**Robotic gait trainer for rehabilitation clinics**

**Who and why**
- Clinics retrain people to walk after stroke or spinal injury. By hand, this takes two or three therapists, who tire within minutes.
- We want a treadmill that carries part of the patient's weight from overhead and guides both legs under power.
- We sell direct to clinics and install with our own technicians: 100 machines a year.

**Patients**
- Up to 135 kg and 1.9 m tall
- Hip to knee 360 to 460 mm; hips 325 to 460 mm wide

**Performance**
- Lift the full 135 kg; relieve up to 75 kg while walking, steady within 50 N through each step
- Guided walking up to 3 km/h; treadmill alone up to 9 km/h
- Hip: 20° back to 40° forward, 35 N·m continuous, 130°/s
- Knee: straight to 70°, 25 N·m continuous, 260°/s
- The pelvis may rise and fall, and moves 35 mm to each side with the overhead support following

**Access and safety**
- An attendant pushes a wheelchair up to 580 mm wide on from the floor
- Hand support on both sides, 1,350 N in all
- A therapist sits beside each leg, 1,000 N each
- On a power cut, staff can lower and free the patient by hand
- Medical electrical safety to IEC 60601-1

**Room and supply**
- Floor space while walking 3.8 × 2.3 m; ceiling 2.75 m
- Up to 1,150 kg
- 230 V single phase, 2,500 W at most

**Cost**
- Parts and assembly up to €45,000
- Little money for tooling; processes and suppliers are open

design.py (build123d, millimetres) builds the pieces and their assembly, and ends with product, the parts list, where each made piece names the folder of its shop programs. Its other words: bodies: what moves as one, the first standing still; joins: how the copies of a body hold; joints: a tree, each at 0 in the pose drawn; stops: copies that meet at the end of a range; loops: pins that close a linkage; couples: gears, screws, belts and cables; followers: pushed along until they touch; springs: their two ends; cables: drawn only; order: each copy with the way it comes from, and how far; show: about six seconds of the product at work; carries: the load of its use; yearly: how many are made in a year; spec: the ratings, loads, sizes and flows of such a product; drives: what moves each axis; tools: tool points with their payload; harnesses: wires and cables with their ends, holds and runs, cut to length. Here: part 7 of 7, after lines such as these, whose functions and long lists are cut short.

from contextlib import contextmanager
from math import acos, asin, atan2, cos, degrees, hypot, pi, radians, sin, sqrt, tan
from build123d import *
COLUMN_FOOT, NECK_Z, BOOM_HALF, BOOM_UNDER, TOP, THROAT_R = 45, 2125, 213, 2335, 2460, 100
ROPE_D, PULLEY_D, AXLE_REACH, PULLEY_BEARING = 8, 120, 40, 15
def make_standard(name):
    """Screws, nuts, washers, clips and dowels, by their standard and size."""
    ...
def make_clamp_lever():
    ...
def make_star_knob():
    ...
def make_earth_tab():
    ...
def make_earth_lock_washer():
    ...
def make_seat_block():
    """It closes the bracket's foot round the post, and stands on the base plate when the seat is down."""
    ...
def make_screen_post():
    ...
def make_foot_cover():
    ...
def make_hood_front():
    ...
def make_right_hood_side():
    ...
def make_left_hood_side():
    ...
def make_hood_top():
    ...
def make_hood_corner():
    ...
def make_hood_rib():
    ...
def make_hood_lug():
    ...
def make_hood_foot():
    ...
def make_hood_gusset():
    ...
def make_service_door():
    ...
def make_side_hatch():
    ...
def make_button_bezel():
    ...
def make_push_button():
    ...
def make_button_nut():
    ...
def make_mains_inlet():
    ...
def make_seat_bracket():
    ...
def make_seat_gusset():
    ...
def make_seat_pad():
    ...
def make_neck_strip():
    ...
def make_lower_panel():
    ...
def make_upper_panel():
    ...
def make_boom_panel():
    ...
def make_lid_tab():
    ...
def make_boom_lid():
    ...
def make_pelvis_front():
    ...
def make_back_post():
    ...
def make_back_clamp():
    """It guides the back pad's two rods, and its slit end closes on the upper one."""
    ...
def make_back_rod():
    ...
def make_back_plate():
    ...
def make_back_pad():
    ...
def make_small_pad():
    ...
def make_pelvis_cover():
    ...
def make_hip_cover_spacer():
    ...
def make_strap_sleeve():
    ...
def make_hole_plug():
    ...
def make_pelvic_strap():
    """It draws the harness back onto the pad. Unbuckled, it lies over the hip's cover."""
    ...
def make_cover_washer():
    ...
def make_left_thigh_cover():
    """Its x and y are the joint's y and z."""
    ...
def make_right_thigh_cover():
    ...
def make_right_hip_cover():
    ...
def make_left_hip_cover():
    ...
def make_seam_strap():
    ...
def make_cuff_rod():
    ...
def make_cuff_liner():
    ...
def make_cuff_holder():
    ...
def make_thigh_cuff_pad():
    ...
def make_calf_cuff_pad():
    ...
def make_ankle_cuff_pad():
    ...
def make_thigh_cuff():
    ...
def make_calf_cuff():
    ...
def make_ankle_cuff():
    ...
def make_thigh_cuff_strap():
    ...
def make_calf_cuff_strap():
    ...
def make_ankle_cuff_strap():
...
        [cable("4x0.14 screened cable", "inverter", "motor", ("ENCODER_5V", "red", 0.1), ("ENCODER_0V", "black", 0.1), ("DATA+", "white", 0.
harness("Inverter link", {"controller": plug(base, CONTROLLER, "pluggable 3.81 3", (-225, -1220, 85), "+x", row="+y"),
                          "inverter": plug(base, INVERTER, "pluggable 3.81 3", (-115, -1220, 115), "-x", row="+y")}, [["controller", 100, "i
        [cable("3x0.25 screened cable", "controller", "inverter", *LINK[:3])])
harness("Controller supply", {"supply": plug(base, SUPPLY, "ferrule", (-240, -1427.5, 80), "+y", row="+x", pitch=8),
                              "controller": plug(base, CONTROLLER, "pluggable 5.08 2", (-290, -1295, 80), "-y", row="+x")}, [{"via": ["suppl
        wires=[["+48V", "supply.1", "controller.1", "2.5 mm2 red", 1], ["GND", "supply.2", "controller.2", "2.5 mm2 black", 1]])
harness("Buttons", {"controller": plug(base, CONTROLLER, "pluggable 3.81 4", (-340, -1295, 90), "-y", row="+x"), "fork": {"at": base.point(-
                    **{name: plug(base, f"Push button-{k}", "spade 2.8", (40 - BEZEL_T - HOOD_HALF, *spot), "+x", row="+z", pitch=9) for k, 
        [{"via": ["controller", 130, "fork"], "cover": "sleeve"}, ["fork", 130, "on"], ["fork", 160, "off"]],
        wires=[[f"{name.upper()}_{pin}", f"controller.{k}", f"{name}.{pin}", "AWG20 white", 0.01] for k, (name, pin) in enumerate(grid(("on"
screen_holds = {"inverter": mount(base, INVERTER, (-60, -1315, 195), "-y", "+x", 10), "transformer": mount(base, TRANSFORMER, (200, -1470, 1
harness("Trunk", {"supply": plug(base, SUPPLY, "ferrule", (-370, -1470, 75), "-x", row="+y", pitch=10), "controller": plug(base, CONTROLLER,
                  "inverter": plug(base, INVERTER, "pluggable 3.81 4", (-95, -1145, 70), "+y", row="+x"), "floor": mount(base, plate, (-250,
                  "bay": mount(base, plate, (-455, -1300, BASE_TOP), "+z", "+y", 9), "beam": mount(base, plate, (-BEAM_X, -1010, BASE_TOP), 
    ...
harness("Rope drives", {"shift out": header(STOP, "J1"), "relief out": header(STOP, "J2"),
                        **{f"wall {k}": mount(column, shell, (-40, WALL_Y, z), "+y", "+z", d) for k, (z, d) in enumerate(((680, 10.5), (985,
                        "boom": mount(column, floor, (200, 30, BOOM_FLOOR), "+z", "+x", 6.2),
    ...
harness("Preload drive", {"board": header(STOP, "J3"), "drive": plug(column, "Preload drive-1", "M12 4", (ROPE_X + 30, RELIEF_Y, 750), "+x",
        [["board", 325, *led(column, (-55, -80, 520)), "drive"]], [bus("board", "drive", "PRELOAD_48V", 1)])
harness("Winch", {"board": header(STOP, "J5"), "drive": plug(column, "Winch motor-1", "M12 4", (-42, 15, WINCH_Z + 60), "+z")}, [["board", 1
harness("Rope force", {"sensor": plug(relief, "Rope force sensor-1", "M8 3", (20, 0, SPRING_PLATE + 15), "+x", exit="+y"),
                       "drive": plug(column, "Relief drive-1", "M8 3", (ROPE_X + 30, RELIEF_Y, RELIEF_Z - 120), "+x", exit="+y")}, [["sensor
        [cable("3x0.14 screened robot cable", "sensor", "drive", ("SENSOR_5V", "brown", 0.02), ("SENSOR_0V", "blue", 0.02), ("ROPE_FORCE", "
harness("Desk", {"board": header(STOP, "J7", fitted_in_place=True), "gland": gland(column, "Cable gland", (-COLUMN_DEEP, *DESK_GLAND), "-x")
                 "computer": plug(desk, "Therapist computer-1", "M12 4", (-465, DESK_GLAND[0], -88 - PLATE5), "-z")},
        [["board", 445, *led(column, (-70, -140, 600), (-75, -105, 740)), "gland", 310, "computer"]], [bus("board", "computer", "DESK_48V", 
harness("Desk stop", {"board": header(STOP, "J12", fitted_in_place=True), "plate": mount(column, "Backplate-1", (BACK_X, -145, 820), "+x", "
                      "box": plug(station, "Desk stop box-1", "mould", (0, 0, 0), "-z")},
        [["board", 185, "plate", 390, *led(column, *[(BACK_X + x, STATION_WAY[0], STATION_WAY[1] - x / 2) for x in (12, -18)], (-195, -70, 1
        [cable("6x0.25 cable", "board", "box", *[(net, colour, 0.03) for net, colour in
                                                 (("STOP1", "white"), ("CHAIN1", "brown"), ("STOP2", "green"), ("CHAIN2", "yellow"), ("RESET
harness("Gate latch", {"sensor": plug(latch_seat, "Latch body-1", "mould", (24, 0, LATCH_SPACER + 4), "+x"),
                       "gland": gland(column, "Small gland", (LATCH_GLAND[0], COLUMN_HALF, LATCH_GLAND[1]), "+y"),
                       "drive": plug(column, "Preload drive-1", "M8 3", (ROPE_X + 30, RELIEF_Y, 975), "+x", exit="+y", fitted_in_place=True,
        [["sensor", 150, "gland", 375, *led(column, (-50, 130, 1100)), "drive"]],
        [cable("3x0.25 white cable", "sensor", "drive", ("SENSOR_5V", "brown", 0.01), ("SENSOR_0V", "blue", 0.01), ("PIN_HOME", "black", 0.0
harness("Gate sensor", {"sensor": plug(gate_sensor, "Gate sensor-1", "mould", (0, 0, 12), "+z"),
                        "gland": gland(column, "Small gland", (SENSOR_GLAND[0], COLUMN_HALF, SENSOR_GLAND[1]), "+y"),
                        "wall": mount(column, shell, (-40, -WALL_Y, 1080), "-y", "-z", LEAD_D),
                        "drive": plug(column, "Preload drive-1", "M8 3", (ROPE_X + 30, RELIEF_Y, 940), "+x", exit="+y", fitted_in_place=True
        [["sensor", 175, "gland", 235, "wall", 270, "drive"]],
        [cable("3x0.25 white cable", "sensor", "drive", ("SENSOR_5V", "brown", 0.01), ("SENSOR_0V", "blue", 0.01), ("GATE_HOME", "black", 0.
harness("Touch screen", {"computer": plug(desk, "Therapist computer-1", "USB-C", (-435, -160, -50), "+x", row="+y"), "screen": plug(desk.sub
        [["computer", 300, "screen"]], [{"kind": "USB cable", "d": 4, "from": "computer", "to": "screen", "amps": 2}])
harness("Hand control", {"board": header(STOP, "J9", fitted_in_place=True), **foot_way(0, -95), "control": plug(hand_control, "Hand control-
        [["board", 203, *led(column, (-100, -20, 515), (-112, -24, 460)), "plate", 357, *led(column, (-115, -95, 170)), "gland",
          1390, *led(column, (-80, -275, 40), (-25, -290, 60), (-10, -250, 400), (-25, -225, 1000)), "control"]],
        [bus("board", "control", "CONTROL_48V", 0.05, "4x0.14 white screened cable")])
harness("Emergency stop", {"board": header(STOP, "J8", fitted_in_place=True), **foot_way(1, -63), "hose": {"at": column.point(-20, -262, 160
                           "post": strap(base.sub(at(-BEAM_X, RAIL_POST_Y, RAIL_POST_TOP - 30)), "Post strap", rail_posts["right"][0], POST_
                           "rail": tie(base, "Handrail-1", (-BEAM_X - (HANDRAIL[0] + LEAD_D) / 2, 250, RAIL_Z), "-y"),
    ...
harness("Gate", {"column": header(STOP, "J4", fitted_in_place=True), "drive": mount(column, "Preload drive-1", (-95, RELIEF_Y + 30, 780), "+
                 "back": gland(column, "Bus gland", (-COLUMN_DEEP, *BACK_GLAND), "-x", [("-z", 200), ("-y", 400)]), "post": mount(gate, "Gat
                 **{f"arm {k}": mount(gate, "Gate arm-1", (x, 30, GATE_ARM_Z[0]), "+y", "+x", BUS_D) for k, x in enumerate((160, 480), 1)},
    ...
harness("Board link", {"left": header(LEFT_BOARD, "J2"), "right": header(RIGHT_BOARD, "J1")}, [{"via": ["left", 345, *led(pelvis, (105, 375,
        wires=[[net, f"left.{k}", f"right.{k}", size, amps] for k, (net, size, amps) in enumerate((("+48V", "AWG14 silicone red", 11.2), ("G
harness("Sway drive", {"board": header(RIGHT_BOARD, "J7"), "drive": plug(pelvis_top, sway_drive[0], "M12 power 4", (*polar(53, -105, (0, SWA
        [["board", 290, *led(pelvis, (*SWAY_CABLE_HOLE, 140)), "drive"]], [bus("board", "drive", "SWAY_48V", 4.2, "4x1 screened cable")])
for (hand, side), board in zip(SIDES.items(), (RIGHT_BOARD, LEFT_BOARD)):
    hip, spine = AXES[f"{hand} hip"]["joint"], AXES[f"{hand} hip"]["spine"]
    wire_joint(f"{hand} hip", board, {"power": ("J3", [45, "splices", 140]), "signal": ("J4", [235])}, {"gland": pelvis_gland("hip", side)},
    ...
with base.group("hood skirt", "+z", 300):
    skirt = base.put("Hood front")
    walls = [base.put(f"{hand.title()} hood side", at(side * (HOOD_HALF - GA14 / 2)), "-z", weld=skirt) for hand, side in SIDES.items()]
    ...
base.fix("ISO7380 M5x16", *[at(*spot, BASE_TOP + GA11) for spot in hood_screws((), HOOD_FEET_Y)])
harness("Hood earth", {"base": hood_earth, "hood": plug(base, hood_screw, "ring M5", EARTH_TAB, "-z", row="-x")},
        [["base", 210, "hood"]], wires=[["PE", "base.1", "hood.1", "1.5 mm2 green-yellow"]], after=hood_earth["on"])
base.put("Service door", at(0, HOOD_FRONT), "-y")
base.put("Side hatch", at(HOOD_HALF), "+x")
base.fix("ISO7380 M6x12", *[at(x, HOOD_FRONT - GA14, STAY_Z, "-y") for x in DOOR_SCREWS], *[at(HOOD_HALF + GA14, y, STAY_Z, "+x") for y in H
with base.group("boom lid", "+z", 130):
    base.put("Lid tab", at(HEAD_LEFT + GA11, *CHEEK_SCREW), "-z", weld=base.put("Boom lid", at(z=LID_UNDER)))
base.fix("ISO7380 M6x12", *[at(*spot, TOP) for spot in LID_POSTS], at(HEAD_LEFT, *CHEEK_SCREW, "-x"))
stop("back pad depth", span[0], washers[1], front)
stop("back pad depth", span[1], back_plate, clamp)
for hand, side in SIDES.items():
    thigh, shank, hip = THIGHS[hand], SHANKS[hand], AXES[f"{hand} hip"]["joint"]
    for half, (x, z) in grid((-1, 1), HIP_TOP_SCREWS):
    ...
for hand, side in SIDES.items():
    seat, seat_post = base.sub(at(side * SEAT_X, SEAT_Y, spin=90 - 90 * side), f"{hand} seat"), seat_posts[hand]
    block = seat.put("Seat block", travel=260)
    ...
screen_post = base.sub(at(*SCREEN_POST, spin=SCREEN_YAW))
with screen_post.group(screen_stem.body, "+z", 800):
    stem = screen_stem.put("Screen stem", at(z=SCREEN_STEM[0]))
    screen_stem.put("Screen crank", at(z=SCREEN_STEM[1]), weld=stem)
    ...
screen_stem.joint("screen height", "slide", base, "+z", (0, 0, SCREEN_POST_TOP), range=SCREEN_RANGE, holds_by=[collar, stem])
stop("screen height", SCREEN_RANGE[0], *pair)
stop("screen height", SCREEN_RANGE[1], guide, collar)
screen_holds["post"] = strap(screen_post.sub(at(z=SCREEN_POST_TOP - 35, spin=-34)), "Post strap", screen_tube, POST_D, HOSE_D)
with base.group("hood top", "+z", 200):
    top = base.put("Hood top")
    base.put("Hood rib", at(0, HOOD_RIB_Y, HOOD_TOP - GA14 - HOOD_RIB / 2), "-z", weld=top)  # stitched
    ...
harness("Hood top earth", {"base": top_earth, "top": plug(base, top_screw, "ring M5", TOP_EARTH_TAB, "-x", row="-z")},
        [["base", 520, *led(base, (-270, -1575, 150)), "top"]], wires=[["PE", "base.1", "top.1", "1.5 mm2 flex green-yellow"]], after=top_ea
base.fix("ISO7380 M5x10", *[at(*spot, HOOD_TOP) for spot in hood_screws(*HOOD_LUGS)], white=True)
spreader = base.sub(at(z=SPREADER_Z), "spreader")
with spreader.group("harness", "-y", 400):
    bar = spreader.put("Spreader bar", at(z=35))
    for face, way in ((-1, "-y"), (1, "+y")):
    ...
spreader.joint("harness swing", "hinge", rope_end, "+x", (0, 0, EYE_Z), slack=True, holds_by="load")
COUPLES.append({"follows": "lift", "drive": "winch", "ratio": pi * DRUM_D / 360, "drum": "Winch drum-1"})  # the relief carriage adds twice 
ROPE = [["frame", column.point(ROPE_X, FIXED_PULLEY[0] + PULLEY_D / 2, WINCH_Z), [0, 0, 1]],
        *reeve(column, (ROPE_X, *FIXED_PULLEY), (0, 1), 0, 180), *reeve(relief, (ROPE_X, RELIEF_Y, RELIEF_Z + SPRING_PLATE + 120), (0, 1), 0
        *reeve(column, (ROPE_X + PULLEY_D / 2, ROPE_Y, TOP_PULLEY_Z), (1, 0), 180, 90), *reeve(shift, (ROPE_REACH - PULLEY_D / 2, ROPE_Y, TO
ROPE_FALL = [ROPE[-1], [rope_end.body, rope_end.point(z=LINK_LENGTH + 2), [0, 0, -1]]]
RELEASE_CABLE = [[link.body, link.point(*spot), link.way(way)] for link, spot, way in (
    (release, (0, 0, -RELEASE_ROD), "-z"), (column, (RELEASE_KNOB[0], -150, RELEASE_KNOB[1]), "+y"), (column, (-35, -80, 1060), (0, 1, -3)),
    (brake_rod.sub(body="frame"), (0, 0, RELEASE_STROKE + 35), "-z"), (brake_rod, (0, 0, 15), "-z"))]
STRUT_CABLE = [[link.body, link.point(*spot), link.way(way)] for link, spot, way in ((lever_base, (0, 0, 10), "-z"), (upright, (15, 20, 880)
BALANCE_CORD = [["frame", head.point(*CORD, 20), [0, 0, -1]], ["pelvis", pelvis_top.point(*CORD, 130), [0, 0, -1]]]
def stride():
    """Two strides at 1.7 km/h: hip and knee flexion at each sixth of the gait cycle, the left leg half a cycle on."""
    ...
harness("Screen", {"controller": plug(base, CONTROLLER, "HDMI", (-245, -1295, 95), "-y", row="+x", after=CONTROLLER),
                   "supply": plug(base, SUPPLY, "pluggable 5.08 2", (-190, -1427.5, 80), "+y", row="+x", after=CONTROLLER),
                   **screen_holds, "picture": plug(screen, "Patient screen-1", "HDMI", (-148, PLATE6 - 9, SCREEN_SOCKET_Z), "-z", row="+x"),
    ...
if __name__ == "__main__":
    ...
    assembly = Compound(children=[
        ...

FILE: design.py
        *copies("Hand control", make_hand_control()),  # Hand control
        *copies("Holding magnet", make_holding_magnet()),  # Holding magnet
        *copies("Earth lock washer", make_earth_lock_washer()),  # Earth lock washer
        *copies("Tie mount", make_tie_mount()),  # Tie mount
        *copies("Cable gland", make_cable_gland()),  # Cable gland
        *copies("Small gland", make_small_gland()),  # Small gland
        *copies("Post strap", make_post_strap()),  # Post strap
        *copies("Bus gland", make_bus_gland()),  # Bus gland
        *copies("Twin gland", make_twin_gland()),  # Twin gland
        *copies("Motor strap", make_motor_strap()),  # Motor strap
        *copies("Small tie mount", make_small_tie_mount()),  # Small tie mount
        *copies("Hood front", make_hood_front()),  # Hood front
        *copies("Right hood side", make_right_hood_side()),  # Right hood side
        *copies("Left hood side", make_left_hood_side()),  # Left hood side
        *copies("Hood corner", make_hood_corner()),  # Hood corner
        *copies("Hood lug", make_hood_lug()),  # Hood lug
        *copies("Hood foot", make_hood_foot()),  # Hood foot
        *copies("Earth tab", make_earth_tab()),  # Earth tab
        *copies("Button bezel", make_button_bezel()),  # Button bezel
        *copies("Push button", make_push_button()),  # Push button
        *copies("Button nut", make_button_nut()),  # Button nut
        *copies("Mains inlet", make_mains_inlet()),  # Mains inlet
        *copies("Hose grommet", make_hose_grommet()),  # Hose grommet
        *copies("Service door", make_service_door()),  # Service door
        *copies("Side hatch", make_side_hatch()),  # Side hatch
        *copies("Foot cover", make_foot_cover()),  # Foot cover
        *copies("Lower panel", make_lower_panel()),  # Lower panel
        *copies("Upper panel", make_upper_panel()),  # Upper panel
        *copies("Neck strip", make_neck_strip()),  # Neck strip
        *copies("Boom panel", make_boom_panel()),  # Boom panel
        *copies("Boom lid", make_boom_lid()),  # Boom lid
        *copies("Lid tab", make_lid_tab()),  # Lid tab
        *copies("Pelvis front", make_pelvis_front()),  # Pelvis front
        *copies("Back post", make_back_post()),  # Back post
        *copies("Back clamp", make_back_clamp()),  # Back clamp
        *copies("Cap screw M8x45", make_standard("ISO4762 M8x45")),  # Cap screw M8x45
        *copies("Back plate", make_back_plate()),  # Back plate
        *copies("Back rod", make_back_rod()),  # Back rod
        *copies("Countersunk screw M6x25", make_standard("ISO10642 M6x25")),  # Countersunk screw M6x25
        *copies("Back pad", make_back_pad()),  # Back pad
        *copies("Small pad", make_small_pad()),  # Small pad
        *copies("Pelvis cover", make_pelvis_cover()),  # Pelvis cover
        *copies("Cover washer", make_cover_washer()),  # Cover washer
        *copies("Washer M4", make_standard("ISO7089 M4")),  # Washer M4
        *copies("Hip cover spacer", make_hip_cover_spacer()),  # Hip cover spacer
        *copies("Left hip cover", make_left_hip_cover()),  # Left hip cover
        *copies("Right hip cover", make_right_hip_cover()),  # Right hip cover
        *copies("Hole plug", make_hole_plug()),  # Hole plug
        *copies("Right thigh cover", make_right_thigh_cover()),  # Right thigh cover
        *copies("Seam strap", make_seam_strap()),  # Seam strap
        *copies("Left thigh cover", make_left_thigh_cover()),  # Left thigh cover
        *copies("Strap sleeve", make_strap_sleeve()),  # Strap sleeve
        *copies("Pelvic strap", make_pelvic_strap()),  # Pelvic strap
        *copies("Button screw M6x25", make_standard("ISO7380 M6x25")),  # Button screw M6x25
        *copies("Lifter arm", make_lifter_arm()),  # Lifter arm
        *copies("Cap screw M6x20", make_standard("ISO4762 M6x20")),  # Cap screw M6x20
        *copies("Lifter crank", make_lifter_crank()),  # Lifter crank
        *copies("Dowel 6x16", make_standard("ISO2338 6x16")),  # Dowel 6x16
        *copies("Lifter bar", make_lifter_bar()),  # Lifter bar
        *copies("Star knob", make_star_knob()),  # Star knob
        *copies("Cuff rod", make_cuff_rod()),  # Cuff rod

        *copies("Cuff holder", make_cuff_holder()),  # Cuff holder
        *copies("Cuff liner", make_cuff_liner()),  # Cuff liner
        *copies("Thigh cuff", make_thigh_cuff()),  # Thigh cuff
        *copies("Countersunk screw M5x12", make_standard("ISO10642 M5x12")),  # Countersunk screw M5x12
        *copies("Thigh cuff pad", make_thigh_cuff_pad()),  # Thigh cuff pad
        *copies("Thigh cuff strap", make_thigh_cuff_strap()),  # Thigh cuff strap
        *copies("Clamp lever", make_clamp_lever()),  # Clamp lever
        *copies("Calf cuff", make_calf_cuff()),  # Calf cuff
        *copies("Calf cuff pad", make_calf_cuff_pad()),  # Calf cuff pad
        *copies("Calf cuff strap", make_calf_cuff_strap()),  # Calf cuff strap
        *copies("Ankle cuff", make_ankle_cuff()),  # Ankle cuff
        *copies("Ankle cuff pad", make_ankle_cuff_pad()),  # Ankle cuff pad
        *copies("Ankle cuff strap", make_ankle_cuff_strap()),  # Ankle cuff strap
        *copies("Lifter spring", make_lifter_spring()),  # Lifter spring
        *copies("Strap ring", make_strap_ring()),  # Strap ring
        *copies("Ladder lock", make_ladder_lock()),  # Ladder lock
        *copies("Lifter strap", make_lifter_strap()),  # Lifter strap
        *copies("Foot sling", make_foot_sling()),  # Foot sling
        *copies("Seat block", make_seat_block()),  # Seat block
        *copies("Seat bracket", make_seat_bracket()),  # Seat bracket
        *copies("Seat gusset", make_seat_gusset()),  # Seat gusset
        *copies("Seat pad", make_seat_pad()),  # Seat pad
        *copies("Screen post", make_screen_post()),  # Screen post
        *copies("Screen stem", make_screen_stem()),  # Screen stem
        *copies("Screen crank", make_screen_crank()),  # Screen crank
        *copies("Screen knuckle", make_screen_knuckle()),  # Screen knuckle
        *copies("Cap screw M10x20", make_standard("ISO4762 M10x20")),  # Cap screw M10x20
        *copies("Screen guide", make_screen_guide()),  # Screen guide
        *copies("Screen spring tube", make_screen_spring_tube()),  # Screen spring tube
        *copies("Screen spring rod", make_screen_spring_rod()),  # Screen spring rod
        *copies("Screen yoke", make_screen_yoke()),  # Screen yoke
        *copies("Patient screen", make_patient_screen()),  # Patient screen
        *copies("Screen spacer", make_screen_spacer()),  # Screen spacer
        *copies("Screen cover", make_screen_cover()),  # Screen cover
        *copies("Washer M6", make_standard("ISO7089 M6")),  # Washer M6
        *copies("White screw M6x12", make_standard("ISO7380 M6x12")),  # White screw M6x12
        *copies("Hood top", make_hood_top()),  # Hood top
        *copies("Hood rib", make_hood_rib()),  # Hood rib
        *copies("Hood gusset", make_hood_gusset()),  # Hood gusset
        *copies("White screw M5x10", make_standard("ISO7380 M5x10")),  # White screw M5x10
        *copies("Spreader bar", make_spreader_bar()),  # Spreader bar
        *copies("Link spacer", make_link_spacer()),  # Link spacer
        *copies("Rope link", make_rope_link()),  # Rope link
        *copies("Rope bolt", make_rope_bolt()),  # Rope bolt
        *copies("Lock nut M10", make_standard("ISO7040 M10")),  # Lock nut M10
        *copies("Strap pin", make_strap_pin()),  # Strap pin
        *copies("Spreader plug", make_spreader_plug()),  # Spreader plug
        *copies("Snap hook", make_snap_hook()),  # Snap hook
        *copies("Hanger sleeve", make_hanger_sleeve()),  # Hanger sleeve
        *copies("Hanger strap", make_hanger_strap()),  # Hanger strap
        *copies("Riser adjuster", make_riser_adjuster()),  # Riser adjuster
        *copies("Harness riser", make_harness_riser()),  # Harness riser
        *copies("Harness vest", make_harness_vest()),  # Harness vest
        *copies("Vest buckle", make_vest_buckle()),  # Vest buckle
        *copies("Buckle tab", make_buckle_tab()),  # Buckle tab
        *copies("Groin buckle", make_groin_buckle()),  # Groin buckle
        *copies("Anchor strap", make_anchor_strap()),  # Anchor strap
        *copies("Groin strap", make_groin_strap()),  # Groin strap
        *copies("Groin pad", make_groin_pad()),  # Groin pad
    ])

product = {
    "name": "Robotic gait rehabilitation trainer",
    "yearly": 100,
    "pieces": PIECES,
    "bodies": BODIES,
    "joins": JOINS,
    "joints": JOINTS,
    "stops": STOPS,
    "loops": LOOPS,
    "couples": COUPLES,
    "followers": FOLLOWERS,
    "springs": SPRINGS,
    "drives": DRIVES,
    "tools": [{"on": "Spreader bar-1", "at": spreader.point(), "payload_kg": 135}],
    # 230 V, 11 A: mains inlet and isolating transformer. It feeds the belt inverter (belt motor and its encoder) and the power supply.
    #   Base plate, transformer, hood and its top each have an earth lead.
    # 48 V, 31 A: power supply. Always on: controller with its two buttons and patient's screen, each on a 3 A outlet;
    #   desk, hand control and stop circuit, fused on the stop board. The belt takes its full power only at running speed, without the legs.
    # Stop circuit: the stops on the rail and over the desk, in two channels, hold two force-guided relays, which only the reset button draws in.
    #   Each opens one power relay, and one channel of the inverter's safe torque off through a contact and a cable of its own.
    # 48 V, 26 A through both power relays, with precharge and brake chopper: winch with its brake and limit switch, preload drive with the
    #   gate's two sensors, relief drive with its spring brake and the rope's force sensor, rope shift, and pelvis (18 A), each on a fused cable with CAN.
    #   Belt and legs run together only while both the gate and its latch pin are seen home. The winch stops paying out when the rope's force is gone.
    # 12 V, 5 V and 3.3 V, 0.5 A: made on each leg drive board. One cable for each joint leads from its bridge to the motor, and another
    #   from encoder, potentiometer and force sensor to its inputs. The sway drive has the right board's 7.5 A outlet.
    # 48 V, 5 A, and 27 A for 2 s: each hip and knee bridge, through two Mega-Fit contacts and a 1.5 mm2 core for each lead of its motor.
    "harnesses": HARNESSES,
    "cables": [*({"d": ROPE_D, "finish": "white fabric", "through": run} for run in (ROPE, ROPE_FALL)), {"d": 3, "finish": "grey fabric", "through": BALANCE_CORD},
               *({"d": 5, "finish": "black rubber", "through": run} for run in (RELEASE_CABLE, STRUT_CABLE))],
    "order": ORDER[0],
    "show": [{"move": {"gate": 0, "spring preload": -60, "winch": -40}, "seconds": 1}, *stride()],
    "carries": [{"on": ["Deck-1"], "newtons": 1350}, {"on": ["Seat pad-1"], "newtons": 1000}, {"on": ["Handrail-1", "Handrail-2"], "newtons": 1350}],
    "spec": {"size": [None, None, TOP], "grams": 1000000, "volts": 230, "watts": 2500},
}
